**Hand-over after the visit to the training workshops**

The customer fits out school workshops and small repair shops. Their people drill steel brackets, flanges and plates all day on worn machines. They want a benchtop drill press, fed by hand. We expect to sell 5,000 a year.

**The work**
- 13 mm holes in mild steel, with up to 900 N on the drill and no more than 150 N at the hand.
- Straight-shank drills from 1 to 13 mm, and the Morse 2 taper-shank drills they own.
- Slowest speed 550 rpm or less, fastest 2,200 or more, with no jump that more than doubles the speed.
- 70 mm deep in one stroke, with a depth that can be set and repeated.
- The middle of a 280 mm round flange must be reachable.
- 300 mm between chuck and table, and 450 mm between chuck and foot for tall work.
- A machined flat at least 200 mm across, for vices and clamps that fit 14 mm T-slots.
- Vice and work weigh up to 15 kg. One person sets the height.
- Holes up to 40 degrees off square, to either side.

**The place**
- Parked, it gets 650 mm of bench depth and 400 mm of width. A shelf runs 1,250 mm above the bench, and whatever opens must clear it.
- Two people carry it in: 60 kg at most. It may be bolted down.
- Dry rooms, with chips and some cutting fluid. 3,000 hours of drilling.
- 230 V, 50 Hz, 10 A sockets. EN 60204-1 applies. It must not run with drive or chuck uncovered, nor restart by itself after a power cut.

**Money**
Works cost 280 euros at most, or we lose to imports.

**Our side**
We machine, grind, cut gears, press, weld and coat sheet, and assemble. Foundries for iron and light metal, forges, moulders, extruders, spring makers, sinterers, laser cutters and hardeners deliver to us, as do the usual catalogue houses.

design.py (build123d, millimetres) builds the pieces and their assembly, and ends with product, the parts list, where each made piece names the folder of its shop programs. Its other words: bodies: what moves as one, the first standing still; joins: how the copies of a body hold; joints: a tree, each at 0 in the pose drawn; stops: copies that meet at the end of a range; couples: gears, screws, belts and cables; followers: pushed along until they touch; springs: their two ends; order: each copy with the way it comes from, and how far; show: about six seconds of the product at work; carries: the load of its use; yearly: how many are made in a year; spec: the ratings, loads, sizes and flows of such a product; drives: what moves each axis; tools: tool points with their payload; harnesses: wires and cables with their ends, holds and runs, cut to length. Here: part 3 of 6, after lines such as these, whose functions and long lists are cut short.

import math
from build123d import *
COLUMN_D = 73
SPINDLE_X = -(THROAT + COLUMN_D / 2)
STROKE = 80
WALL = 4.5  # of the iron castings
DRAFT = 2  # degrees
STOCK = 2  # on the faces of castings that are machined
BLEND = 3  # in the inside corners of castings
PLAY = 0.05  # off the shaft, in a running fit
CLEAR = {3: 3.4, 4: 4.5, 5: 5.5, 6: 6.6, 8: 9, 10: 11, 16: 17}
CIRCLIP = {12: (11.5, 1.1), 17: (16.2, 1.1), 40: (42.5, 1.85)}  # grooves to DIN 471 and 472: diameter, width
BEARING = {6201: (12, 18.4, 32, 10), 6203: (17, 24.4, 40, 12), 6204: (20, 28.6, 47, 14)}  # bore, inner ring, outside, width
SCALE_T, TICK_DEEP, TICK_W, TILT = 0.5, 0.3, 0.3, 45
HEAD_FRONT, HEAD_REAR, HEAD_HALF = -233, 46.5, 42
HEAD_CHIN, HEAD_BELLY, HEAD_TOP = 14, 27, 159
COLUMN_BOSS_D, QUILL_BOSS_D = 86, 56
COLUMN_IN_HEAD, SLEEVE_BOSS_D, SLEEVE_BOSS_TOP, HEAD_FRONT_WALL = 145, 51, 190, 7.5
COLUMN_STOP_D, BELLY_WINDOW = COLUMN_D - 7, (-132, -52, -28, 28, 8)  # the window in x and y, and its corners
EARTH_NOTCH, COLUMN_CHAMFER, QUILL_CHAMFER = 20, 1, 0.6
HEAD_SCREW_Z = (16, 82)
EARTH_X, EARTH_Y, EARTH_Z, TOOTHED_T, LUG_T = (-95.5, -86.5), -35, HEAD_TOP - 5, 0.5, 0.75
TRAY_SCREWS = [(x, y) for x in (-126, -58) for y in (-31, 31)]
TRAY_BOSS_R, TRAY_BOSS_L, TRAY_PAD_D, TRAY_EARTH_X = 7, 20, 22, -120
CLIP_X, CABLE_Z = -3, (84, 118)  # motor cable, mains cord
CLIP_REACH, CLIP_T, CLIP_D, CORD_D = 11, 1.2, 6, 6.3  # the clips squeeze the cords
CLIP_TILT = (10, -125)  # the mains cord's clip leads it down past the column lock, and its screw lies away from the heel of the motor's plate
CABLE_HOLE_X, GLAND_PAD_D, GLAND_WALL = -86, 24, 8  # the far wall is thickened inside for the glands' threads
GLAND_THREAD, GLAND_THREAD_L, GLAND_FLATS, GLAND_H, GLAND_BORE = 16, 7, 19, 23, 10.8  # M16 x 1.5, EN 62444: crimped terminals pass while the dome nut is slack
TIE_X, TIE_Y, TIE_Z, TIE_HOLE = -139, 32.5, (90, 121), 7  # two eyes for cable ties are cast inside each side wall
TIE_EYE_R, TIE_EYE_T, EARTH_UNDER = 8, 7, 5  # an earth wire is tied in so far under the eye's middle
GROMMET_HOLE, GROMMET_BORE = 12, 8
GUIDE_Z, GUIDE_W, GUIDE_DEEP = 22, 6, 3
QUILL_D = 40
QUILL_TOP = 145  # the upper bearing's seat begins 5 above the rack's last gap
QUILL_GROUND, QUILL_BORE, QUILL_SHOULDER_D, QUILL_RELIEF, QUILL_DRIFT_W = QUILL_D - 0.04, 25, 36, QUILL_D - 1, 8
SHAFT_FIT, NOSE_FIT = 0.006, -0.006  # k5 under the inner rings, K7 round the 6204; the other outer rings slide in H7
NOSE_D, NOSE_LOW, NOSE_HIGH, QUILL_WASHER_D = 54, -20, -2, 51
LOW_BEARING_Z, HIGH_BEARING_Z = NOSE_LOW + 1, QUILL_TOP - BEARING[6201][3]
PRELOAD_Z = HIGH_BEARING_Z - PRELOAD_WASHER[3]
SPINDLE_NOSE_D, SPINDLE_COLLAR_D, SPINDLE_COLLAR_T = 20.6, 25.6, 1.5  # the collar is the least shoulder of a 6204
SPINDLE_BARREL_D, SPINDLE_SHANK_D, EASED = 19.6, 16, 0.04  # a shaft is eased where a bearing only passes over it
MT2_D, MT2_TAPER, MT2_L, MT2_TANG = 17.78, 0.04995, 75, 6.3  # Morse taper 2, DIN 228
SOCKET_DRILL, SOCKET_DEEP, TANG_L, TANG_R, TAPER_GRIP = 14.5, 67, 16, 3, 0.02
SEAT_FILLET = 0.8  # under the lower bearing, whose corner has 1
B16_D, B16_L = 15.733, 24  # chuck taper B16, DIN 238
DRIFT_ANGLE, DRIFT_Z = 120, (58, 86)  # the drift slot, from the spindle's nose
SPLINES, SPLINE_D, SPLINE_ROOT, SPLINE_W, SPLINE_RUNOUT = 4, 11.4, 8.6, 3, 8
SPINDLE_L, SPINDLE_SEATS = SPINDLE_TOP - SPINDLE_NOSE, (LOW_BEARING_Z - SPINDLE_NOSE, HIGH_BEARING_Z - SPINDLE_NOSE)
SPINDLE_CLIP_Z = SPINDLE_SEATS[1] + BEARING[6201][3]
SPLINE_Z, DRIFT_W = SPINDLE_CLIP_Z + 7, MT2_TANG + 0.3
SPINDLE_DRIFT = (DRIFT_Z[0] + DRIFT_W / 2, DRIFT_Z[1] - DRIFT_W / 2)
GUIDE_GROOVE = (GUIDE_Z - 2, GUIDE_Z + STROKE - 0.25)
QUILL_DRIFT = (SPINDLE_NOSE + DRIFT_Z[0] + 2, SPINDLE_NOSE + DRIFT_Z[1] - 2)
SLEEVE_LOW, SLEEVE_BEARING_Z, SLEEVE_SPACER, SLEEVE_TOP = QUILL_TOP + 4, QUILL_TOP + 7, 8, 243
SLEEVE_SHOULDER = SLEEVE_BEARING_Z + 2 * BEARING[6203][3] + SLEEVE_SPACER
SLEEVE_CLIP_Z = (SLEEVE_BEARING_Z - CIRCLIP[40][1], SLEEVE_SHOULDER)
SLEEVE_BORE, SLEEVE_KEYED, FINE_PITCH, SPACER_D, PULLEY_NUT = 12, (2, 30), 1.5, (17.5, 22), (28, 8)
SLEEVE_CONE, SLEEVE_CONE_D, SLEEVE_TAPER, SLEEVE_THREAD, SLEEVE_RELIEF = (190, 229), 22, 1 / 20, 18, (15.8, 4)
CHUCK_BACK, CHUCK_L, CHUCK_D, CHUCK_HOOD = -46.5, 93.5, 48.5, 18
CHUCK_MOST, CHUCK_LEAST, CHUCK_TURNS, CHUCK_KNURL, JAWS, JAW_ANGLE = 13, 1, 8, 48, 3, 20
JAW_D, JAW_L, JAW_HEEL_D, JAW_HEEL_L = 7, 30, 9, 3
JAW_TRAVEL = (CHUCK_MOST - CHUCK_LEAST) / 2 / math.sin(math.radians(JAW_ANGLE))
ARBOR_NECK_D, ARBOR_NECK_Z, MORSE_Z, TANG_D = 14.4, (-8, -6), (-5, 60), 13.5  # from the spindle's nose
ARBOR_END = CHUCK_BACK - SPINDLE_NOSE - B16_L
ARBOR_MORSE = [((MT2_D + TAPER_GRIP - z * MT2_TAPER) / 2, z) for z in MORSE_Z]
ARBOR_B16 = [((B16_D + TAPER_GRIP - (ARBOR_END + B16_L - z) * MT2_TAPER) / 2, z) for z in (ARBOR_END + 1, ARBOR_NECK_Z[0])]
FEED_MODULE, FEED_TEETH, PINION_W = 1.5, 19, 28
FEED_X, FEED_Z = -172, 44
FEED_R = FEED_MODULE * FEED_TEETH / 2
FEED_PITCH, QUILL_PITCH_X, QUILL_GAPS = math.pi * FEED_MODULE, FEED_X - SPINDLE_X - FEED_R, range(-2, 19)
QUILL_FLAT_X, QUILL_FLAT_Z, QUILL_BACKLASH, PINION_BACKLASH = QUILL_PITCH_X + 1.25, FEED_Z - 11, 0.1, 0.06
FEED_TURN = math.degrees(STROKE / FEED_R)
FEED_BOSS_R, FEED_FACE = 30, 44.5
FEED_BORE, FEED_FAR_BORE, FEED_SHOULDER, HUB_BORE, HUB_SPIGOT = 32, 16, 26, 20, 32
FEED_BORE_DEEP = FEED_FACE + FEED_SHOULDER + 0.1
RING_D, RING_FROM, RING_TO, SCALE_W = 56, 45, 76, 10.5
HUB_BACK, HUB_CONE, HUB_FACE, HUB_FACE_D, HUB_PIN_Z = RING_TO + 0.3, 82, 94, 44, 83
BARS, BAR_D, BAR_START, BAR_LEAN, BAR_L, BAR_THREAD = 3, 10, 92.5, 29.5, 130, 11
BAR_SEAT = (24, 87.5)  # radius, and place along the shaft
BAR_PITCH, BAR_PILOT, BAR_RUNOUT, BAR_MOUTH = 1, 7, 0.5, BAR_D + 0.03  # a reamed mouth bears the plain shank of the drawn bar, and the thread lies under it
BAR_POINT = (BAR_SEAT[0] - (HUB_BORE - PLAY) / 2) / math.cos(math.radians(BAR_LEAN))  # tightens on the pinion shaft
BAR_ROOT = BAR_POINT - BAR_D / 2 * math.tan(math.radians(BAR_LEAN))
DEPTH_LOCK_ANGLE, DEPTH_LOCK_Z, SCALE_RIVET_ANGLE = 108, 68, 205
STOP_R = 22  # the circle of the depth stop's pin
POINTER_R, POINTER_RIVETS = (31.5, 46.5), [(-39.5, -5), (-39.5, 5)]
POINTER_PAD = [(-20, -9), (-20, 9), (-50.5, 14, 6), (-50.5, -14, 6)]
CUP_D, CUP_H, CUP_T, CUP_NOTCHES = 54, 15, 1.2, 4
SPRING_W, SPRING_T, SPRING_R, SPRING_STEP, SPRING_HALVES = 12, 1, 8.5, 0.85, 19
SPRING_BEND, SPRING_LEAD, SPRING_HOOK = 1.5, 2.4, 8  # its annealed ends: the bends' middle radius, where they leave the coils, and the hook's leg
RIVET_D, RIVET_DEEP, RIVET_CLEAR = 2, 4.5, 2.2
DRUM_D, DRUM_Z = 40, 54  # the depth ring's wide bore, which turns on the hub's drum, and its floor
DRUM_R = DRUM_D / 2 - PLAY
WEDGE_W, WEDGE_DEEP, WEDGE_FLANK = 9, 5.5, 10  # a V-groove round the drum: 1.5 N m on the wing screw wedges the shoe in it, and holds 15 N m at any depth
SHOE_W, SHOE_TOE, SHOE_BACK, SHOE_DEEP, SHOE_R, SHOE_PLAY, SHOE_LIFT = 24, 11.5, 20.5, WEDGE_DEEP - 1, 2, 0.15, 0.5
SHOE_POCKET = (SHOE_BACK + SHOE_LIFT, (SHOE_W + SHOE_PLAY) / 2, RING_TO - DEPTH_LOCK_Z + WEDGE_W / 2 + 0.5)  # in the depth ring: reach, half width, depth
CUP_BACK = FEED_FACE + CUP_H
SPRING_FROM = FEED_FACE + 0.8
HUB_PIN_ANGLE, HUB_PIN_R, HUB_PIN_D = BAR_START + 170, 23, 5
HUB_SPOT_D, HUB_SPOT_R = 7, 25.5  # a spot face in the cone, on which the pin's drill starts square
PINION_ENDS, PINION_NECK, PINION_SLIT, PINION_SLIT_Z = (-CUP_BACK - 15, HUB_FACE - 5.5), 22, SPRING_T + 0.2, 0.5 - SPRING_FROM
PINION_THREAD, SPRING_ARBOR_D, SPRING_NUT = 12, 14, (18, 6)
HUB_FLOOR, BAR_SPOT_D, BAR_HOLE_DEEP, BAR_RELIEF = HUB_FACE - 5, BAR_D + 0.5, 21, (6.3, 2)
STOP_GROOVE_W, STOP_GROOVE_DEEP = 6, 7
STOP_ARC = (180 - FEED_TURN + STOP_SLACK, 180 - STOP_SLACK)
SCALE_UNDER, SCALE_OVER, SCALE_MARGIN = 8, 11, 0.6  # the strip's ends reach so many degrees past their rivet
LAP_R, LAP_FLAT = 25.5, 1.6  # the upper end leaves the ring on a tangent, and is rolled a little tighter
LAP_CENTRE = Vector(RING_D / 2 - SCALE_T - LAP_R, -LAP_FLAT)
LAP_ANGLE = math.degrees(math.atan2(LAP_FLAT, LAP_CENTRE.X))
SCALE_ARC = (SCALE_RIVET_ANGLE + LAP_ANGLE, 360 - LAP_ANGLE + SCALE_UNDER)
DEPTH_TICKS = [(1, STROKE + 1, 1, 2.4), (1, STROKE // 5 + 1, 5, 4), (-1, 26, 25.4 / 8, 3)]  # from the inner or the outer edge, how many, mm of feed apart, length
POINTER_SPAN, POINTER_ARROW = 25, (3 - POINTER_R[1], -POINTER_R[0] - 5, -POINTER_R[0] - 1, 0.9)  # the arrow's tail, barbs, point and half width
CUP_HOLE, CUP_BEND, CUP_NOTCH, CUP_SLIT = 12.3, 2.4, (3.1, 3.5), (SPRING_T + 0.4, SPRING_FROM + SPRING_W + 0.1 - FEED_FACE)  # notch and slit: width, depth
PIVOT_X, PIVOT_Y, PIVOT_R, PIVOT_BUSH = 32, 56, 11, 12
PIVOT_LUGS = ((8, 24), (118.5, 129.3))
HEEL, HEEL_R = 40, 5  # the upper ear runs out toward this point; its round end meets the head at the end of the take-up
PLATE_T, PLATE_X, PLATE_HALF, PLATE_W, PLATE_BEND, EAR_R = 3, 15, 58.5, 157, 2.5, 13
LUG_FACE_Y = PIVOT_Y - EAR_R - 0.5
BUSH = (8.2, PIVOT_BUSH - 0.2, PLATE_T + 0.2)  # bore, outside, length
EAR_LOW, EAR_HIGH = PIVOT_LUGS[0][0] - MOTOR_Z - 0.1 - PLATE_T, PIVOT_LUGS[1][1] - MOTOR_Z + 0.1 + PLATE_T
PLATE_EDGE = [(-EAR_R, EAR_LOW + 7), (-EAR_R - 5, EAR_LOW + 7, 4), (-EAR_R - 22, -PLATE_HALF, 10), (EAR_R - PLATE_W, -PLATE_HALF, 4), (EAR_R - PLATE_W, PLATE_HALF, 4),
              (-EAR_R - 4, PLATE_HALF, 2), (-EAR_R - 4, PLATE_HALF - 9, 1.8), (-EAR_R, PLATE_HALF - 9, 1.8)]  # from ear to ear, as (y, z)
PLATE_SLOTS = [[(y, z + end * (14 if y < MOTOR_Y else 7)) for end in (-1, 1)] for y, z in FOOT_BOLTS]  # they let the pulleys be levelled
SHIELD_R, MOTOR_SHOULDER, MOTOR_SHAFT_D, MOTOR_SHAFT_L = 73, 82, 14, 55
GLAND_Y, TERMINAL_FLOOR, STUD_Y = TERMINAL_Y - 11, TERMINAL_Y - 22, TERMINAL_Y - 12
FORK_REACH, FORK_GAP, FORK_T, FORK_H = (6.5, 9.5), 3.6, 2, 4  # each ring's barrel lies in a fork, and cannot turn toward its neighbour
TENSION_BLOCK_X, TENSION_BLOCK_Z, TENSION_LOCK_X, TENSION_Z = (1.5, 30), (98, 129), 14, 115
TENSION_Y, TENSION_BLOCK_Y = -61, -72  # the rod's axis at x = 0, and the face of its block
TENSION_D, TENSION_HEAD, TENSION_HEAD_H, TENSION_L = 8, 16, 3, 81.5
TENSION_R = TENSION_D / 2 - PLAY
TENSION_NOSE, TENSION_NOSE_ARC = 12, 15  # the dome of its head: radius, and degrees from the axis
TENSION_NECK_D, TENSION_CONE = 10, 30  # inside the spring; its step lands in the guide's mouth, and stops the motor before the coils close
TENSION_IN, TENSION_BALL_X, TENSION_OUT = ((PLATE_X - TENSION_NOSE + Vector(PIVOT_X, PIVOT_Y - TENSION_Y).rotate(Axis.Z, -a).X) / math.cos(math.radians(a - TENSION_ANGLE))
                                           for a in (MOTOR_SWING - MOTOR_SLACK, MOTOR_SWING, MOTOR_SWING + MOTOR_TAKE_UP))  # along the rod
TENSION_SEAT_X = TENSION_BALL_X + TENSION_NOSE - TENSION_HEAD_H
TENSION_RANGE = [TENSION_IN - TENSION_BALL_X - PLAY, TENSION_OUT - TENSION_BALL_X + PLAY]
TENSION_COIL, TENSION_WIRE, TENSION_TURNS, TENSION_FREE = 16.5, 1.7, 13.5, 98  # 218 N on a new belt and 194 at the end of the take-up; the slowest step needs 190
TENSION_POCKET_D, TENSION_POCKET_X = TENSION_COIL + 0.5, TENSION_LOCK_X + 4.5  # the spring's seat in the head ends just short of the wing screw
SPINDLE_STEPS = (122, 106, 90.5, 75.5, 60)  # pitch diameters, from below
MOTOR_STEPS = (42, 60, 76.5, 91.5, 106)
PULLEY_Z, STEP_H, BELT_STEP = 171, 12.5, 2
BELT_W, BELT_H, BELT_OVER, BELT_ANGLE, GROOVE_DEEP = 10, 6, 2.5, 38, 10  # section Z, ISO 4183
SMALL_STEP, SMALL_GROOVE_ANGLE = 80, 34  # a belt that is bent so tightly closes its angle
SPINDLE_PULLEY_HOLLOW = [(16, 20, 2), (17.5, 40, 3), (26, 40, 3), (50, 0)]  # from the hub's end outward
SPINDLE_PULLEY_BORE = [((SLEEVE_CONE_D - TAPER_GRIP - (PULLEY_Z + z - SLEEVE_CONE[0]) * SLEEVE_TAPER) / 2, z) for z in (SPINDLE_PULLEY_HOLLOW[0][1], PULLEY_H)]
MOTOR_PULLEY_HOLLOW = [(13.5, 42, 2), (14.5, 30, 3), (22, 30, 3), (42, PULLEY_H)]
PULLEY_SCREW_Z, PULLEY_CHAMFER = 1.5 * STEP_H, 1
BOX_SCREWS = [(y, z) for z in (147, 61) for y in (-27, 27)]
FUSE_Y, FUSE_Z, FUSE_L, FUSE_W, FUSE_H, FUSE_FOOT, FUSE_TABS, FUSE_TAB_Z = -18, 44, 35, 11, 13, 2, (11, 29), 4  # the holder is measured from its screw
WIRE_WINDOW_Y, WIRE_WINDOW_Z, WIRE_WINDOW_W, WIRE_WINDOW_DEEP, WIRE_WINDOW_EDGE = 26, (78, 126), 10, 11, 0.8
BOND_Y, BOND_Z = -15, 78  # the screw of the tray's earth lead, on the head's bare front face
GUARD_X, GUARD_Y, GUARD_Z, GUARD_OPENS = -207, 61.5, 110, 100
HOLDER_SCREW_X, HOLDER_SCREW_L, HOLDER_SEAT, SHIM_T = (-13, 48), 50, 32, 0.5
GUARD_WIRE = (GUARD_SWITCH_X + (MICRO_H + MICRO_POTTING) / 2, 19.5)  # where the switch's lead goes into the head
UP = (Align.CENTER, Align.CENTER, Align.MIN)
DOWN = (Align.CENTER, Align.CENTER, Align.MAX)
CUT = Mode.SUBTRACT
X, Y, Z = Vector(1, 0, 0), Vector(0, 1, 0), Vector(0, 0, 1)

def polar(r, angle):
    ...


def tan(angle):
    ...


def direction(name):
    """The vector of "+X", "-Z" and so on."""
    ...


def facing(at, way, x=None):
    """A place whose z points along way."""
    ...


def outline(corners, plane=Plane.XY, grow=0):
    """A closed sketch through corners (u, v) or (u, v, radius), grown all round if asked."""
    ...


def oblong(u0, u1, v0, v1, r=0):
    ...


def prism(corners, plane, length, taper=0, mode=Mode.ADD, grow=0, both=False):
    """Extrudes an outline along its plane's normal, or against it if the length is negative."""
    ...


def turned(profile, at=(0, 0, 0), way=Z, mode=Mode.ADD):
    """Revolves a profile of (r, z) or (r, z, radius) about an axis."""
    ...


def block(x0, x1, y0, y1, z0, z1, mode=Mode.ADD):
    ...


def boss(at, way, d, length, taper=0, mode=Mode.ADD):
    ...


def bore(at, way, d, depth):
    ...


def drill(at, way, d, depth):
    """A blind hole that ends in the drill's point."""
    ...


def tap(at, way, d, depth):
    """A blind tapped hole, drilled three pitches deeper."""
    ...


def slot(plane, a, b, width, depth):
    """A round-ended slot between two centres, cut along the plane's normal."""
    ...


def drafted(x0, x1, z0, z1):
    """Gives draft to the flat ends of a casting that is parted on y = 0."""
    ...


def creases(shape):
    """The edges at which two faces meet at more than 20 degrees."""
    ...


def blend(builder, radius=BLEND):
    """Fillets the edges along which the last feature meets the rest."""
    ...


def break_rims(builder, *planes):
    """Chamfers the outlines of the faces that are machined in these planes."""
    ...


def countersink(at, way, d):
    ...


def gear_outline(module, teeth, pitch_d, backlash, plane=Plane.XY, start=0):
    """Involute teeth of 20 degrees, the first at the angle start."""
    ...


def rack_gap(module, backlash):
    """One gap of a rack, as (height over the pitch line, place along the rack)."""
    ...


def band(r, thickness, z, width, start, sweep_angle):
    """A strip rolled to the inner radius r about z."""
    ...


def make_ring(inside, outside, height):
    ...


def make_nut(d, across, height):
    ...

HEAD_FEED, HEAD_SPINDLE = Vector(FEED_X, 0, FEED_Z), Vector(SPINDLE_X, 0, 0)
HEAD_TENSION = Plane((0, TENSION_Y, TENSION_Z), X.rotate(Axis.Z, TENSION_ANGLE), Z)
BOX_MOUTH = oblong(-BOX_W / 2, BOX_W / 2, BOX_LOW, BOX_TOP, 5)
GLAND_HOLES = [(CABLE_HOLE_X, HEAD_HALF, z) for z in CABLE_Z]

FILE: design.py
CLIP_SEATS = [facing((CLIP_X, HEAD_HALF, z), Y, Z) * Rot(0, 0, tilt) for z, tilt in zip(CABLE_Z, CLIP_TILT)]
GUARD_HOLE = (GUARD_X + GUARD_WIRE[0], HEAD_HALF, GUARD_Z + GUARD_WIRE[1])
TIE_HOLES = [(TIE_X, y, z + TIE_EYE_T / 2) for y in (-TIE_Y, TIE_Y) for z in reversed(TIE_Z)]
# The small holes, by the side from which they are drilled: mouths, diameter, depth, and whether they are tapped
HEAD_HOLES = {
    "+Z": [([(x, y, HEAD_TOP) for x, y in TRAY_SCREWS], 6, 13, True),
           ([(x, EARTH_Y, EARTH_Z) for x in EARTH_X], 4, 9, True)],
    "-Y": [([(0, -HEAD_HALF, z) for z in HEAD_SCREW_Z], 8, 9, True),
           ([(TENSION_LOCK_X, TENSION_BLOCK_Y, TENSION_Z)], 8, TENSION_Y - TENSION_BLOCK_Y, True),  # tension lock
           ([(FEED_X - STOP_R, -FEED_FACE, FEED_Z)], 5, 14, False),  # stop pin
           ([(FEED_X + u, -FEED_FACE, FEED_Z + v) for u, v in POINTER_RIVETS], RIVET_D, RIVET_DEEP, False)],
    "+Y": [([(SPINDLE_X, HEAD_HALF, GUIDE_Z)], 8, 25, True),
           ([(GUARD_X + x, HEAD_HALF, GUARD_Z) for x in HOLDER_SCREW_X] + [(seat * Pos(CLIP_REACH, 0, 0)).position for seat in CLIP_SEATS], 4, 10, True),
           ([(FEED_X + (CUP_D - CUP_T) / 2, FEED_FACE, FEED_Z)], 3, 8, False),  # pin of the spring cup
           ([GUARD_HOLE], GROMMET_HOLE, 6, False)],
    "-X": [([(HEAD_FRONT, y, z) for y, z in [*BOX_SCREWS, (FUSE_Y, FUSE_Z), (BOND_Y, BOND_Z)]], 4, 10, True)]}


def head_boss(x, d, z):
    """A round boss that flares into the head's underside at the height z."""
    with BuildPart() as flared:
        turned([(0, -10), (d / 2, -10), (d / 2, z - 2, 4), (d / 2 + 16, z + 6), (0, z + 6)], (x, 0, 0))
        prism(oblong(HEAD_FRONT + 0.4, HEAD_REAR + 0.3, -20, HEAD_TOP), Plane.XZ, HEAD_HALF - 0.1, 1.1, Mode.INTERSECT, both=True)
    return flared.part


def head_pattern():
    """Parted on y = 0."""
    top, near, face, front, sleeve = HEAD_TOP + STOCK + 1, Plane.XZ.offset(HEAD_HALF - 1), FEED_FACE + STOCK, HEAD_FRONT + 0.3, SLEEVE_BOSS_D / 2
    side = [(front, top + 10), (front, HEAD_CHIN, 6), (FEED_X, HEAD_CHIN, 8), (FEED_X + 18, HEAD_BELLY, 6), (HEAD_REAR + 0.5, HEAD_BELLY, 6), (HEAD_REAR + 0.5, top + 10)]
    with BuildPart() as feed_boss:
        turned([(0, -face), (FEED_BOSS_R, -face), (FEED_BOSS_R + 0.9, 0), (FEED_BOSS_R, face), (0, face)], HEAD_FEED, Y)
    with BuildPart() as tension_block:
        prism(oblong(*TENSION_BLOCK_X, *TENSION_BLOCK_Z, BLEND), near, 1 - TENSION_BLOCK_Y - HEAD_HALF, DRAFT)
        fillet(tension_block.edges().group_by(Axis.Y)[0], 1.5)
    with BuildPart() as lugs:
        (z0, z1), (z2, z3), root, nose = *PIVOT_LUGS, 5, PIVOT_Y + PIVOT_R
        low, high, wall = z0 - STOCK, z3 + STOCK, HEAD_HALF + 0.3
        prism([(root, -10), (wall - 6, -10), (wall - 4, low - 0.5, BLEND), (nose, low + 0.1), (nose, z1 - 0.3), (wall - 1, z1 + 0.3, BLEND), (wall - 4, HEAD_BELLY + 6), (root, HEAD_BELLY + 6)], Plane.YZ, HEAD_REAR)
        prism([(wall - 2, z2 - 7), (wall, z2 - 0.3, BLEND), (nose, z2 + 0.3), (nose, high - 0.3), (wall, high + 0.3, BLEND), (wall - 2, high + 7)], Plane.YZ, HEAD_REAR)
        x0, x1 = PIVOT_X - PIVOT_R, PIVOT_X + PIVOT_R
        prism([(2, root), (x1 - 0.3, root), (x1 - 1.5, nose, 10), (x0 + 0.5, nose, 10), (x0 - 0.2, wall - 0.5, BLEND), (2, wall - 3)], Plane.XY, top, mode=Mode.INTERSECT)
    with BuildPart() as casting:
        prism(side, Plane.XZ, HEAD_HALF, 1.1, both=True)
        fillet(casting.edges().group_by(Axis.Y)[0] + casting.edges().group_by(Axis.Y)[-1], 3.5)
        drafted(HEAD_FRONT - 10, HEAD_REAR + 10, 0, top)
        add(feed_boss.part)
        blend(casting, 2)
        add(tension_block.part)
        blend(casting, 2)
        prism([(FEED_X + u, FEED_Z + v, *r) for u, v, *r in POINTER_PAD], near, face + 1 - HEAD_HALF, 45)
        blend(casting, 2)
        prism(BOX_MOUTH, Plane.YZ.offset(HEAD_FRONT + 2), -6, 50, grow=2.4)  # the switch box's pad
        turned([(0, top - 0.7), (sleeve + 2.5, top - 0.7), (sleeve, top + 0.4, BLEND), (sleeve, SLEEVE_BOSS_TOP + 10), (0, SLEEVE_BOSS_TOP + 10)], HEAD_SPINDLE)
        add([head_boss(SPINDLE_X, QUILL_BOSS_D, HEAD_CHIN), head_boss(0, COLUMN_BOSS_D, HEAD_BELLY)])
        add(lugs.part)
        drafted(HEAD_FRONT - STOCK - 0.7, HEAD_REAR + 10, -STOCK - 1, SLEEVE_BOSS_TOP + STOCK + 0.6)
    return casting.part


def wall_boss(x0, x1, y, low, r):
    """A boss that hangs inside the nearer side wall, from the rim down to low, and reaches in to y."""
    wall = math.copysign(HEAD_HALF + 2 * BLEND, y)
    with BuildPart() as hanging:
        prism([(x0, wall), (x0, y, r), (x1, y, r), (x1, wall)], Plane.XY.offset(low), HEAD_TOP)
        fillet(hanging.edges().group_by(Axis.Z)[0], BLEND)
    return hanging.part


def tie_eye(x, y, top):
    """A round-edged lug inside the nearer side wall. A cable lies against its nose, and the tie goes through the hole behind it."""
    r = TIE_EYE_R
    wall, nose = math.copysign(HEAD_HALF + 2 * BLEND, y), y - math.copysign(r, y)
    with BuildPart() as eye:
        prism([(x - r, wall), (x - r, nose, r - 2), (x + r, nose, r - 2), (x + r, wall)], Plane.XY.offset(top), -TIE_EYE_T)
        fillet(eye.edges().group_by(Axis.Z)[0] + eye.edges().group_by(Axis.Z)[-1], 2)
    return eye.part

def head_core(prints=0):
    """The room between the walls, open above and through the belly."""
    inside, top = HEAD_HALF - WALL, HEAD_TOP + STOCK + 7 + prints
    floor, step = HEAD_BELLY + WALL + 0.7, FEED_Z + 8  # the step takes the stop pin and the guide screw
    with BuildSketch() as plan:
        Polygon(*oblong(HEAD_FRONT + HEAD_FRONT_WALL, 0, -inside, inside), align=None)
        Circle(COLUMN_D / 2 + 5, mode=CUT)
        with Locations((SPINDLE_X, 0)):
            Circle(SLEEVE_BOSS_D / 2, mode=CUT)
        fillet([corner for corner in plan.vertices() if abs(corner.Y) > 1], BLEND)
    with BuildSketch(Plane.XZ) as side:
        Polygon((HEAD_FRONT, top), (HEAD_FRONT, step), (FEED_X, step), (FEED_X, floor), (0, floor), (0, top), align=None)
        with Locations((FEED_X, FEED_Z)):
            Circle(FEED_BORE / 2 + 6, mode=CUT)
        fillet([corner for corner in side.vertices() if HEAD_FRONT + 1 < corner.X < -1 and abs(corner.Y - FEED_Z) > 1], BLEND + 1)
    with BuildPart() as core:
        extrude(plan.sketch, top)
        extrude(side.sketch, HEAD_HALF, both=True, mode=Mode.INTERSECT)
        fillet([edge for edge in creases(core.part) if edge.center().Z < HEAD_TOP], 2)
        for x, y in TRAY_SCREWS:
            add(wall_boss(x - TRAY_BOSS_R, x + TRAY_BOSS_R, y - math.copysign(TRAY_BOSS_R, y), HEAD_TOP - TRAY_BOSS_L, TRAY_BOSS_R - 0.5), mode=CUT)
            blend(core, 2)
        add(wall_boss(EARTH_X[0] - 5, EARTH_X[1] + 5, EARTH_Y + 6, EARTH_Z - 15, 4), mode=CUT)
        blend(core, 2)
        for x in HOLDER_SCREW_X:
            turned([(0, 0), (17, 0), (17, WALL - 1), (7, WALL + 0.5, BLEND), (5, 8, 1), (0, 8)], (GUARD_X + x, HEAD_HALF, GUARD_Z), -Y, CUT)
        add([tie_eye(*hole) for hole in TIE_HOLES], mode=CUT)
        blend(core, 1.5)
        for hole in GLAND_HOLES:
            r = GLAND_PAD_D / 2
            turned([(0, 0), (r + 4.5, 0), (r + 4.5, WALL - 0.5), (r + 2, WALL + 0.5, BLEND), (r, GLAND_WALL, 1), (0, GLAND_WALL)], hole, -Y, CUT)
        prism(oblong(*BELLY_WINDOW), Plane.XY.offset(HEAD_BELLY - prints), prints + 2 * WALL)
    return core.part


def make_head():
    feed, spindle, top = HEAD_FEED, HEAD_SPINDLE, SLEEVE_BOSS_TOP
    with BuildPart() as head:
        add(head_pattern())
        add(head_core(), mode=CUT)
        # the machined faces
        block(HEAD_FRONT, 100, -100, 100, 0, top, Mode.INTERSECT)
        turned(oblong(SLEEVE_BOSS_D / 2 + 0.5, 300, HEAD_TOP, top), spindle, mode=CUT)
        block((sum(EARTH_X) - EARTH_NOTCH) / 2, (sum(EARTH_X) + EARTH_NOTCH) / 2, -HEAD_HALF, 0, EARTH_Z, HEAD_TOP, CUT)
        for side in (-1, 1):
            block(HEAD_FRONT, FEED_X + 40, side * FEED_FACE, side * 50, 0, HEAD_TOP, CUT)
        for z, out in ((PIVOT_LUGS[0][0], -5), (PIVOT_LUGS[1][1], 8)):
            block(0, HEAD_REAR, LUG_FACE_Y, 100, z, z + out, CUT)
        break_rims(head, Plane.XY, Plane.XZ.offset(FEED_FACE), Plane.XZ.offset(-FEED_FACE))
        # the column's seat
        bore((0, 0, 0), Z, COLUMN_STOP_D, HEAD_TOP)
        bore((0, 0, 0), Z, COLUMN_D, COLUMN_IN_HEAD)
        countersink((0, 0, 0), Z, COLUMN_D + 2 * COLUMN_CHAMFER)
        # one bore takes the quill and the sleeve's bearings, with two grooves for circlips DIN 472
        bore(spindle, Z, QUILL_D, top)
        for at, way in ((spindle, Z), (spindle + Z * top, -Z)):
            countersink(at, way, QUILL_D + 2 * QUILL_CHAMFER)
        for z in SLEEVE_CLIP_Z:
            bore(spindle + Z * z, Z, *CIRCLIP[40])
        # the bearings of the pinion shaft, the tension rod's guide and the motor's pivots
        bore(feed - Y * FEED_FACE, Y, FEED_BORE, FEED_BORE_DEEP)
        bore(feed, Y, FEED_FAR_BORE, FEED_FACE)
        for start, d in ((-1, TENSION_D), (TENSION_POCKET_X, TENSION_POCKET_D)):
            bore(HEAD_TENSION.from_local_coords((start, 0, 0)), HEAD_TENSION.x_dir, d, TENSION_BLOCK_X[1])
        for z0, z1 in PIVOT_LUGS:
            bore((PIVOT_X, PIVOT_Y, z0 - 1), Z, 8, z1 - z0 + 2)
        for y in (-WIRE_WINDOW_Y, WIRE_WINDOW_Y):
            slot(Plane.YZ.offset(HEAD_FRONT), *[(y, z) for z in WIRE_WINDOW_Z], WIRE_WINDOW_W, WIRE_WINDOW_DEEP)
            r = WIRE_WINDOW_W / 2 + WIRE_WINDOW_EDGE
            prism(oblong(y - r, y + r, WIRE_WINDOW_Z[0] - r, WIRE_WINDOW_Z[1] + r, r), Plane.YZ.offset(HEAD_FRONT), 2 * WIRE_WINDOW_EDGE, 45, CUT)
        for hole in GLAND_HOLES:
            bore(hole, -Y, GLAND_THREAD, GLAND_WALL)
        for hole in TIE_HOLES:
            bore(hole, -Z, TIE_HOLE, TIE_EYE_T)
        for side, holes in HEAD_HOLES.items():
            for mouths, d, depth, threaded in holes:
                for mouth in mouths:
                    (tap if threaded else drill)(mouth, -direction(side), d, depth)
    return head.part


def make_quill():
    """Origin on its axis at the head's underside. The rubber washer sits in the grinding relief."""
    r, nose, relief, inside = QUILL_GROUND / 2, NOSE_D / 2, QUILL_RELIEF / 2, QUILL_BORE / 2
    low, high, seat = (BEARING[6204][2] + NOSE_FIT) / 2, BEARING[6201][2] / 2, LOW_BEARING_Z + BEARING[6204][3]
    with BuildPart() as gap:
        prism(rack_gap(FEED_MODULE, QUILL_BACKLASH), Plane.XZ, r, both=True)
    with BuildPart() as quill:
        turned([(low + 0.5, NOSE_LOW), (nose - 0.6, NOSE_LOW), (nose, NOSE_LOW + 0.6), (nose, NOSE_HIGH - 1), (nose - 1, NOSE_HIGH), (relief, NOSE_HIGH), (relief, 0),
                (r, 0), (r, QUILL_TOP - 1.5), (r - 0.6, QUILL_TOP), (high + 0.4, QUILL_TOP), (high, QUILL_TOP - 0.7), (high, PRELOAD_Z),
                (inside, PRELOAD_Z), (inside, seat + 3), (QUILL_SHOULDER_D / 2, seat), (low, seat), (low, NOSE_LOW + 0.8)])
        block(QUILL_FLAT_X, r, -r, r, QUILL_FLAT_Z, QUILL_TOP, CUT)
        with Locations(*[(QUILL_PITCH_X, 0, FEED_Z + k * FEED_PITCH) for k in QUILL_GAPS]):
            add(gap.part, mode=CUT)
        slot(Plane.XZ.offset(-QUILL_D / 2), *[(0, z) for z in GUIDE_GROOVE], GUIDE_W, GUIDE_DEEP)
        slot(Plane.YZ.rotated((0, 0, DRIFT_ANGLE)).offset(-r - 1), *[(0, z) for z in QUILL_DRIFT], QUILL_DRIFT_W, QUILL_D + 2)
    return quill.part


def make_quill_washer():
    return make_ring(QUILL_RELIEF, QUILL_WASHER_D, -NOSE_HIGH)


def make_spindle():
    """Origin at the mouth of its Morse 2 socket."""
    (low, high), clip, top, (groove, width) = SPINDLE_SEATS, SPINDLE_CLIP_Z, SPINDLE_L, CIRCLIP[12]
    big, small, r = (BEARING[6204][0] + SHAFT_FIT) / 2, (BEARING[6201][0] + SHAFT_FIT) / 2, SPLINE_D / 2
    nose, collar, barrel, stem, lead = (d / 2 for d in (SPINDLE_NOSE_D, SPINDLE_COLLAR_D, SPINDLE_BARREL_D, SPINDLE_SHANK_D, BEARING[6201][0] - EASED))
    root, out, under, over = SPLINE_ROOT / 2, SPLINE_RUNOUT, low - SPINDLE_COLLAR_T, low + BEARING[6204][3]
    spline = [(root, top), (root, SPLINE_Z - out, out), (root + out, SPLINE_Z - out), (root + out, top)]
    with BuildPart() as spindle:
        turned([(0, 0), (nose - 0.3, 0), (nose, 0.3), (nose, under, 0.5), (collar, under), (collar, low), (big, low, SEAT_FILLET), (big, over + 1),
                (barrel, over + 2), (barrel, DRIFT_Z[1] + 5), (stem, DRIFT_Z[1] + 9), (stem, high), (small, high), (small, clip),
                (groove / 2, clip), (groove / 2, clip + width), (lead, clip + width), (lead, clip + 2.5), (r, clip + 3), (r, top - 1), (r - 1, top), (0, top)])
        turned([(0, 0), (MT2_D / 2, 0), ((MT2_D - SOCKET_DEEP * MT2_TAPER) / 2, SOCKET_DEEP), (0, SOCKET_DEEP)], mode=CUT)
        drill((0, 0, 0), Z, SOCKET_DRILL, SOCKET_DEEP)
        slot(Plane.YZ.offset(-11), *[(0, z) for z in SPINDLE_DRIFT], DRIFT_W, 22)
        for k in range(SPLINES):
            prism(spline, Plane.XZ.rotated((0, 0, 360 * k / SPLINES)), SPLINE_W / 2, mode=CUT, both=True)
    return spindle.part


def make_arbor():
    """Morse 2 with tang above z = 0, B16 below."""
    neck, tang, (low, high) = ARBOR_NECK_D / 2, TANG_D / 2, ARBOR_NECK_Z
    with BuildPart() as arbor:
        turned([(0, ARBOR_END), (ARBOR_B16[0][0] - 0.6, ARBOR_END), *ARBOR_B16, (neck, low), (neck, high), (ARBOR_MORSE[0][0] - 0.5, high), *ARBOR_MORSE,
                (tang, MORSE_Z[1] + 1), (tang, MT2_L - 2), (tang - 1.25, MT2_L), (0, MT2_L)])
        for side in (-1, 1):
            prism([(side * MT2_TANG / 2, MT2_L), (side * MT2_TANG / 2, MT2_L - TANG_L, TANG_R), (side * 10, MT2_L - TANG_L), (side * 10, MT2_L)], Plane.YZ, 10, mode=CUT, both=True)
    return arbor.part


def knurl(r, z, height, count, flank=0.7):
    with Locations((0, 0, z)):  # straight grooves
        with PolarLocations(r, count):
            Box(flank, flank, height, rotation=(0, 0, 45), align=UP, mode=CUT)


def jaw_axis(k):
    """A jaw's tip when the chuck is open, and the way up its channel."""
    angle = 360 * k / JAWS
    return Vector(*polar(CHUCK_MOST / 2 + 0.5, angle), -CHUCK_L), Vector(*polar(tan(JAW_ANGLE), angle), 1).normalized()


def jaw_channels():
    bore((0, 0, -CHUCK_L), Z, CHUCK_MOST + 1, 36)
    for k in range(JAWS):
        tip, way = jaw_axis(k)
        bore(tip + way * JAW_L, -way, JAW_D + 2 * PLAY, JAW_L + 3)
        bore(tip + way * JAW_L, -way, JAW_HEEL_D + 2 * PLAY, JAW_HEEL_L + JAW_TRAVEL + PLAY)


def make_chuck_body():
    """Origin at the mouth of its B16 seat."""
    with BuildPart() as body:
        turned([(B16_D / 2, 0), (22.7, 0), (23.5, -0.8), (23.5, -8.2), (22.7, -9), (13, -9), (13, -39), (16, -39), (16, -45), (0, -45), (0, -B16_L - 3), ((B16_D - (B16_L + 3) * MT2_TAPER) / 2, -B16_L - 3)])
        knurl(23.5, -9, 9, CHUCK_KNURL)
    return body.part


def make_chuck_sleeve():
    r, low = CHUCK_D / 2, CHUCK_HOOD - CHUCK_L
    with BuildPart() as sleeve:
        turned([(13.05, -9.1), (18.5, -9.1), (18.5, -25), (r - 1, -27.5), (r - 1, -41), (r, -42), (r, low + 6), (r - 1, low + 5), (r - 1, low), (0, low), (0, -45.1), (16.1, -45.1), (16.1, -38.95), (13.05, -38.95)])
        knurl(r, low + 5, -41 - low - 5, CHUCK_KNURL)
        drill((*polar(r, 115), -36), (*polar(-1, 115), 0), 6, 4)  # for a hook spanner
        jaw_channels()
    return sleeve.part


def make_chuck_hood():
    with BuildPart() as hood:
        turned([(0, -CHUCK_L), (18.5, -CHUCK_L, 2), (CHUCK_D / 2 - 1.2, CHUCK_HOOD - CHUCK_L), (0, CHUCK_HOOD - CHUCK_L)])
        jaw_channels()
    return hood.part


def make_chuck_jaw():
    tip, way = jaw_axis(0)
    edge = CHUCK_MOST / 2
    with BuildPart() as jaw:
        boss(tip + way * JAW_L, -way, JAW_D, JAW_L + 2)
        boss(tip + way * JAW_L, -way, JAW_HEEL_D, JAW_HEEL_L)
        prism([(edge, -0.6), (edge + 3, -5.5), (30, -5.5), (30, 5.5), (edge + 3, 5.5), (edge, 0.6)], Plane.XY.offset(-CHUCK_L), 40, mode=Mode.INTERSECT)
    return jaw.part


def spline_hole():
    """The broached bore of the drive sleeve, with its keys."""
    with BuildSketch() as hole:
        Circle((SPLINE_D + 2 * PLAY) / 2)
        with PolarLocations(SPLINE_ROOT / 2 + 1.2, SPLINES):
            Rectangle(2, SPLINE_W - 2 * PLAY, mode=CUT)
    return hole.sketch


def make_drive_sleeve():
    """Origin at its lower end. Four keys in its bore drive the sliding spindle."""
    seat, cone, thread, (groove, width) = (BEARING[6203][0] + SHAFT_FIT) / 2, SLEEVE_CONE_D / 2, SLEEVE_THREAD / 2, CIRCLIP[17]
    clip, shoulder, top, relief = SLEEVE_BEARING_Z - SLEEVE_LOW, SLEEVE_SHOULDER - SLEEVE_LOW, SLEEVE_TOP - SLEEVE_LOW, SLEEVE_RELIEF[0] / 2
    lead, (z0, z1) = (BEARING[6203][0] - EASED) / 2, (z - SLEEVE_LOW for z in SLEEVE_CONE)
    with BuildPart() as sleeve:
        turned([(0, 0), (lead - 0.5, 0), (lead, 0.5), (lead, clip - width), (groove / 2, clip - width), (groove / 2, clip), (seat, clip), (seat, shoulder),
                (cone, shoulder), (cone, z0), (cone - (z1 - z0) * SLEEVE_TAPER / 2, z1), (relief, z1), (relief, z1 + SLEEVE_RELIEF[1]),
                (thread, z1 + SLEEVE_RELIEF[1]), (thread, top - 1), (thread - 1, top), (0, top)])
        drill((0, 0, 0), Z, SLEEVE_BORE, SLEEVE_KEYED[0])
        drill((0, 0, top), -Z, SLEEVE_BORE, top - SLEEVE_KEYED[1])
        extrude(spline_hole(), top, mode=CUT)
    return sleeve.part


def make_bearing_spacer():
    return make_ring(*SPACER_D, SLEEVE_SPACER)


def make_pulley_nut():
    """M18 x 1.5, left-hand."""
    return make_nut(SLEEVE_THREAD, *PULLEY_NUT)


# ======== Feed

def pinion_blank():
    near, far, seat, neck, tip = (FEED_BORE - PLAY) / 2, (FEED_FAR_BORE - PLAY) / 2, (HUB_BORE - PLAY) / 2, PINION_NECK / 2, FEED_R + FEED_MODULE
    (end, nose), half, screw, arbor, step = PINION_ENDS, PINION_W / 2, PINION_THREAD / 2, SPRING_ARBOR_D / 2, 1 - CUP_BACK + CUP_T
    with BuildPart() as blank:
        turned([(0, end), (screw - 1, end), (screw, end + 1), (screw, step), (arbor, step), (arbor, -FEED_FACE), (far, 1 - FEED_FACE), (far, -FEED_SHOULDER), (neck, -FEED_SHOULDER),
                (neck, -half), (tip, -half), (tip, half), (neck, half),
                (neck, FEED_SHOULDER), (near - 0.2, FEED_SHOULDER), (near, FEED_SHOULDER + 1), (near, RING_FROM), (seat, RING_FROM), (seat, nose - 1), (seat - 1, nose), (0, nose)])
    return blank.part


def make_pinion_shaft():
    """The teeth are cut on the shaft; one points to -x. The far end is slit for the spring."""
    with BuildPart() as gaps:
        Cylinder(FEED_BORE, PINION_W)
        extrude(gear_outline(FEED_MODULE, FEED_TEETH, 2 * FEED_R, PINION_BACKLASH, start=180), PINION_W / 2, both=True, mode=CUT)
    with BuildPart() as shaft:
        add(pinion_blank())
        add(gaps.part, mode=CUT)
        block(-FEED_R, FEED_R, -PINION_SLIT / 2, PINION_SLIT / 2, PINION_ENDS[0], PINION_SLIT_Z, CUT)
        bore((*polar(HUB_BORE, HUB_PIN_ANGLE), HUB_PIN_Z), (*polar(-1, HUB_PIN_ANGLE), 0), HUB_PIN_D, 2 * HUB_BORE)
    return shaft.part


def bar_axis(k):
    angle = BAR_START + 360 * k / BARS
    return Vector(*polar(BAR_SEAT[0], angle), BAR_SEAT[1]), Vector(*polar(1, angle), tan(BAR_LEAN)).normalized()


def wedge(deep):
    """The flanks of the hub's V-groove, from its mouth down to deep and up again, as (r, z) about its middle."""
    mouth, root = WEDGE_W / 2, WEDGE_W / 2 - deep * tan(WEDGE_FLANK)
    return [(DRUM_R, -mouth), (DRUM_R - deep, -root), (DRUM_R - deep, root), (DRUM_R, mouth)]


def make_feed_hub():
    r, spigot, seat = RING_D / 2, HUB_SPIGOT / 2 - 0.5, HUB_BORE / 2
    back, step = HUB_BACK, DRUM_Z + 0.5
    with BuildPart() as hub:
        turned([(seat, RING_FROM + 0.6), (seat + 0.6, RING_FROM), (spigot - 0.5, RING_FROM), (spigot, RING_FROM + 0.5),
                (spigot, step), (DRUM_R - 0.5, step), (DRUM_R, step + 0.5), *[(x, DEPTH_LOCK_Z + z) for x, z in wedge(WEDGE_DEEP)], (DRUM_R, back),
                (r - 0.4, back), (r, back + 0.4), (r, HUB_CONE), (HUB_FACE_D / 2, HUB_FACE, 1), (0, HUB_FACE), (0, HUB_FLOOR), (seat, HUB_FLOOR)])
        for k in range(BARS):
            at, way = bar_axis(k)
            bore(at, way, BAR_SPOT_D, 5)
            bore(at, -way, BAR_MOUTH, BAR_PILOT)
            bore(at, -way, BAR_D, BAR_HOLE_DEEP)
        out = Vector(*polar(1, HUB_PIN_ANGLE))
        bore(out * HUB_SPOT_R + Z * HUB_PIN_Z, out, HUB_SPOT_D, r)
        bore(Z * HUB_PIN_Z, out, HUB_PIN_D, r)
    return hub.part


def make_feed_bar():
    """A plain shank and M10 x 1 with a cone point for the hub, M8 with a relief for the knob."""
    r, neck, relief, end = BAR_D / 2, BAR_RELIEF[0] / 2, BAR_L + BAR_RELIEF[1], BAR_L + BAR_THREAD
    with BuildPart() as bar:
        turned([(0, -BAR_POINT), (r, -BAR_ROOT), (r, BAR_L), (neck, BAR_L), (neck, relief), (4, relief), (4, end - 0.9), (3.1, end), (0, end)])
    return bar.part


def make_depth_shoe():
    """Origin on the hub's axis. It bears on both flanks of the V-groove and stays clear of its root; its back lies in the ring's pocket."""
    half, rim = SHOE_W / 2, RING_D / 2
    with BuildPart() as shoe:
        prism([(SHOE_TOE, -half, 0.5), (SHOE_BACK, -half, SHOE_R), (SHOE_BACK, half, SHOE_R), (SHOE_TOE, half, 0.5)], Plane.XY, WEDGE_W, both=True)
        section = outline([(rim, -WEDGE_W / 2), *wedge(SHOE_DEEP), (rim, WEDGE_W / 2)], Plane.XZ.rotated((0, 0, -90)))
        revolve(section, Axis.Z, 180, mode=Mode.INTERSECT)
    return shoe.part


def shoe_pocket():
    reach, half, _ = SHOE_POCKET
    return [(HUB_BORE / 2, -half), (reach, -half, SHOE_R + SHOE_PLAY), (reach, half, SHOE_R + SHOE_PLAY), (HUB_BORE / 2, half)]


def make_depth_ring():
    """The head's pin runs in the groove of its back face and ends the feed."""
    r, inside, drum = RING_D / 2, HUB_SPIGOT / 2, DRUM_D / 2
    with BuildPart() as ring:
        turned([(inside, RING_FROM), (r - SCALE_T, RING_FROM), (r - SCALE_T, RING_FROM + SCALE_W), (r, RING_FROM + SCALE_W), (r, RING_TO - 0.4), (r - 0.4, RING_TO),
                (drum + 0.5, RING_TO), (drum, RING_TO - 0.5), (drum, DRUM_Z), (inside, DRUM_Z)])
        with BuildSketch(Plane.XY.offset(RING_FROM)):
            SlotArc(Edge.make_circle(STOP_R, start_angle=STOP_ARC[0], end_angle=STOP_ARC[1]), STOP_GROOVE_W)
        extrude(amount=STOP_GROOVE_DEEP, mode=CUT)
        prism(shoe_pocket(), Plane.XY.offset(RING_TO).rotated((0, 0, DEPTH_LOCK_ANGLE)), -SHOE_POCKET[2], mode=CUT)
        bore((0, 0, DEPTH_LOCK_Z), (*polar(1, DEPTH_LOCK_ANGLE), 0), 8, r + 1)
        drill((*polar(r, SCALE_RIVET_ANGLE), RING_FROM + SCALE_W / 2), (*polar(-1, SCALE_RIVET_ANGLE), 0), RIVET_D, RIVET_DEEP)
    return ring.part


def depth_ticks():
    """The length of each tick, by its edge and its angle."""
    return {(side, round(180 + (k * step / STROKE - 1) * FEED_TURN, 2)): length for side, count, step, length in DEPTH_TICKS for k in range(count)}


def make_depth_scale():
    """Millimetres along the inner edge, eighths of an inch along the outer. Its ends overlap, and one rivet through both closes it into a hoop."""
    r, start, middle = RING_D / 2, SCALE_ARC[0], RING_FROM + SCALE_W / 2
    surface = lambda angle: max(r, LAP_R + SCALE_T + polar(LAP_CENTRE.length, angle - SCALE_RIVET_ANGLE)[0])
    with BuildPart() as lap:
        band(LAP_R, SCALE_T, RING_FROM, SCALE_W, SCALE_RIVET_ANGLE - SCALE_OVER, LAP_ANGLE + SCALE_OVER)
    with BuildPart() as scale:
        band(r - SCALE_T, SCALE_T, RING_FROM, SCALE_W, *SCALE_ARC)
        prism(oblong(r - SCALE_T, r, -LAP_FLAT, 0), Plane.XY.offset(RING_FROM).rotated((0, 0, start)), SCALE_W)
        with Locations(LAP_CENTRE.rotate(Axis.Z, start)):
            add(lap.part)
        for length, side in sorted({(length, side) for (side, _), length in depth_ticks().items()}):
            z = middle - side * (SCALE_W / 2 - SCALE_MARGIN - length / 2)
            with Locations(*[Rot(0, 0, angle) * Pos(surface(angle), 0, z) for (_, angle), each in depth_ticks().items() if each == length]):
                Box(2 * TICK_DEEP, TICK_W, length, mode=CUT)
        bore((0, 0, middle), (*polar(1, SCALE_RIVET_ANGLE), 0), RIVET_CLEAR, RING_D)
    return scale.part


def make_depth_pointer():
    (near, far), (tail, barb, point, half), shaft = POINTER_R, POINTER_ARROW, TICK_W / 2
    with BuildPart() as pointer:
        band(near, far - near, 0, SCALE_T, 180 - POINTER_SPAN / 2, POINTER_SPAN)
        for u, v in POINTER_RIVETS:
            bore((u, v, 0), Z, RIVET_CLEAR, SCALE_T)
        prism([(tail, -shaft), (barb, -shaft), (barb, -half), (point, 0), (barb, half), (barb, shaft), (tail, shaft)], Plane.XY.offset(SCALE_T), -TICK_DEEP, mode=CUT)
    return pointer.part


def make_return_spring():
    """A flat spiral: the inner end lies in the shaft's slit; the outer goes through the cup's wall and hooks back round it."""
    t, last, hook = SPRING_T / 2, SPRING_R + (SPRING_HALVES - 1) * SPRING_STEP, CUP_D / 2 + SPRING_BEND
    inner, outer = (math.degrees(SPRING_LEAD / r) for r in (SPRING_R, last))
    with BuildPart() as spring:
        with BuildSketch(Plane.XY.offset(-SPRING_FROM)):
            with BuildLine():
                for side in (-t, t):
                    FilletPolyline((-6, side), (SPRING_R + side, side), polar(SPRING_R + side, -inner), radius=SPRING_BEND + side)
                    for k in range(SPRING_HALVES):
                        late, early = inner * (k == 0), outer * (k == SPRING_HALVES - 1)
                        CenterArc((SPRING_STEP * (k % 2), 0), SPRING_R + k * SPRING_STEP + side, 180 * (k % 2) - late, late + early - 180)
                    FilletPolyline(polar(last + side, 180 + outer), (-last - side, -side), (CUP_T - CUP_D / 2, -side), radius=SPRING_BEND - side)
                    FilletPolyline((CUP_T - CUP_D / 2, -side), (side - hook, -side), (side - hook, -SPRING_HOOK), radius=SPRING_BEND - side)
                Line((-6, -t), (-6, t))
                Line((-hook - t, -SPRING_HOOK), (t - hook, -SPRING_HOOK))
            make_face()
        extrude(amount=SPRING_W, dir=-Z)
    return spring.part


def drawn_cup():
    r = CUP_D / 2
    with BuildPart() as cup:
        turned([(0, -CUP_BACK), (r, -CUP_BACK, CUP_BEND + CUP_T), (r, -FEED_FACE), (r - CUP_T, -FEED_FACE), (r - CUP_T, CUP_T - CUP_BACK, CUP_BEND), (0, CUP_T - CUP_BACK)])
    return cup.part

def make_spring_cup():
    """One of the notches in its rim sits on a pin in the head and keeps the preload."""
    r = CUP_D / 2
    with BuildPart() as cup:
        add(drawn_cup())
        bore((0, 0, -CUP_BACK), Z, CUP_HOLE, CUP_T)
        with Locations((0, 0, -FEED_FACE)):
            with PolarLocations(r, CUP_NOTCHES - 1, -90, 180, endpoint=True):
                Box(6, *CUP_NOTCH, align=DOWN, mode=CUT)
            with Locations((-r, 0)):
                Box(6, *CUP_SLIT, align=DOWN, mode=CUT)
    return cup.part


# ======== Belt drive and motor

def groove_angle(d):
    return SMALL_GROOVE_ANGLE if d <= SMALL_STEP else BELT_ANGLE


def pulley_rim(steps):
    """The outside of a stepped pulley, from below."""
    rim, top = [], BELT_W / 2
    for k, d in enumerate(steps):
        r, z, floor = d / 2 + BELT_OVER, (k + 0.5) * STEP_H, top - GROOVE_DEEP * tan(groove_angle(d) / 2)
        rim += [(r, z - STEP_H / 2), (r, z - top), (r - GROOVE_DEEP, z - floor), (r - GROOVE_DEEP, z + floor), (r, z + top), (r, z + STEP_H / 2)]
    return rim


def make_spindle_pulley():
    (wide, mouth), (narrow, top), c = *SPINDLE_PULLEY_BORE, PULLEY_CHAMFER
    with BuildPart() as pulley:
        turned(pulley_rim(SPINDLE_STEPS) + [(narrow + c, top), (narrow + c * SLEEVE_TAPER / 2, top - c), (wide, mouth)] + SPINDLE_PULLEY_HOLLOW)
    return pulley.part


def make_motor_pulley():
    r, c = MOTOR_SHAFT_D / 2, PULLEY_CHAMFER
    with BuildPart() as pulley:
        turned(pulley_rim(MOTOR_STEPS) + MOTOR_PULLEY_HOLLOW[::-1] + [(r, MOTOR_PULLEY_HOLLOW[0][1]), (r, c), (r + c, 0)])
        bore((0, 0, PULLEY_SCREW_Z), X, 6, MOTOR_STEPS[1])
    return pulley.part


def make_belt():
    """The spindle pulley turns about the origin, the motor's lies along +x."""
    r1, r2 = SPINDLE_STEPS[BELT_STEP] / 2, MOTOR_STEPS[BELT_STEP] / 2
    a = math.asin((r1 - r2) / BELT_SPAN.length)
    out = Vector(math.sin(a), math.cos(a))
    p1, p2 = out * r1, out * r2 + X * BELT_SPAN.length
    low = BELT_W / 2 - BELT_H * tan(BELT_ANGLE / 2)
    with BuildPart() as belt:
        with BuildLine() as path:
            Line(p1, p2)
            ThreePointArc(p2, (BELT_SPAN.length + r2, 0), (p2.X, -p2.Y))
            Line((p2.X, -p2.Y), (p1.X, -p1.Y))
            ThreePointArc((p1.X, -p1.Y), (-r1, 0), p1)
        section = [(BELT_OVER, -BELT_W / 2), (BELT_OVER, BELT_W / 2), (BELT_OVER - BELT_H, low), (BELT_OVER - BELT_H, -low)]
        sweep(outline(section, Plane(p1, out, p2 - p1)), path.wire())
    return belt.part


def make_motor_plate():
    """Origin on the pivot; two ears are bent round the head's lugs, and the upper one has a heel."""
    t, x, r, ear = PLATE_T, PLATE_X, PLATE_BEND, EAR_R
    with BuildPart() as ears:
        prism([(x + t, -ear), (x + t, ear), (-ear, ear, ear), (-ear, -ear, ear)], Plane.XY, EAR_LOW)
        prism([(x + t, -ear), (x + t, ear), (0, ear, ear), (-HEEL, 0, HEEL_R), (0, -ear, ear)], Plane.XY, EAR_HIGH)
    with BuildPart() as plate:
        prism([(-ear, EAR_LOW), (x + t, EAR_LOW, r + t), (x + t, EAR_HIGH, r + t), (-HEEL, EAR_HIGH), (-HEEL, EAR_HIGH - t), (x, EAR_HIGH - t, r), (x, EAR_LOW + t, r), (-ear, EAR_LOW + t)], Plane.XZ, ear, both=True)
        add(ears.part, mode=Mode.INTERSECT)
        prism([(0, PLATE_EDGE[0][1])] + PLATE_EDGE + [(-ear, EAR_HIGH - r - t), (0, EAR_HIGH - r - t)], Plane.YZ.offset(x), t)
        bore((0, 0, EAR_LOW), Z, PIVOT_BUSH, EAR_HIGH - EAR_LOW)
        for ends in PLATE_SLOTS:
            slot(Plane.YZ.offset(x), *ends, CLEAR[8], t)
    return plate.part


def make_pivot_bush():
    """The pivot bolt draws up against it and leaves the plate free."""
    return make_ring(*BUSH)


def tension_rod_profile():
    r, neck, collar, top, slope = TENSION_R, TENSION_NECK_D / 2, TENSION_HEAD / 2, TENSION_NOSE, tan(TENSION_CONE)
    back, crown, stop = top - TENSION_HEAD_H, top * tan(TENSION_NOSE_ARC / 2), TENSION_POCKET_X - TENSION_BALL_X - TENSION_RANGE[0]
    end, seat = back - TENSION_L, TENSION_COIL / 2 - TENSION_WIRE - 0.3  # a cone under the head centres the spring
    step = [(radius, stop + (radius - TENSION_D / 2) / slope, 0.3) for radius in (r, neck)]
    return [(0, end), (r - 1, end), (r, end + 1), *step, (neck, back - (seat - neck) / slope, 0.4), (seat, back, 0.3), (collar, back, 0.3),
            (collar, top - (collar - crown) * tan(TENSION_NOSE_ARC), 1), (crown, top, top), (0, top)]


def make_tension_rod():
    """Origin at the centre of its dome, which passes the head of the motor's bolt."""
    with BuildPart() as rod:
        turned(tension_rod_profile())
    return rod.part


def make_tension_spring():
    return make_ring(TENSION_COIL - 2 * TENSION_WIRE, TENSION_COIL, TENSION_SEAT_X - TENSION_POCKET_X)


def terminal_fork(seat, out):
    """Two posts on the terminal box's floor, on the side of a seat where its wire leaves."""
    for y in (FORK_GAP / 2, -FORK_GAP / 2 - FORK_T):
        prism(oblong(*FORK_REACH, y, y + FORK_T), Plane(seat, out, Y).offset(FORK_H), TERMINAL_FLOOR - seat[1] - FORK_H)
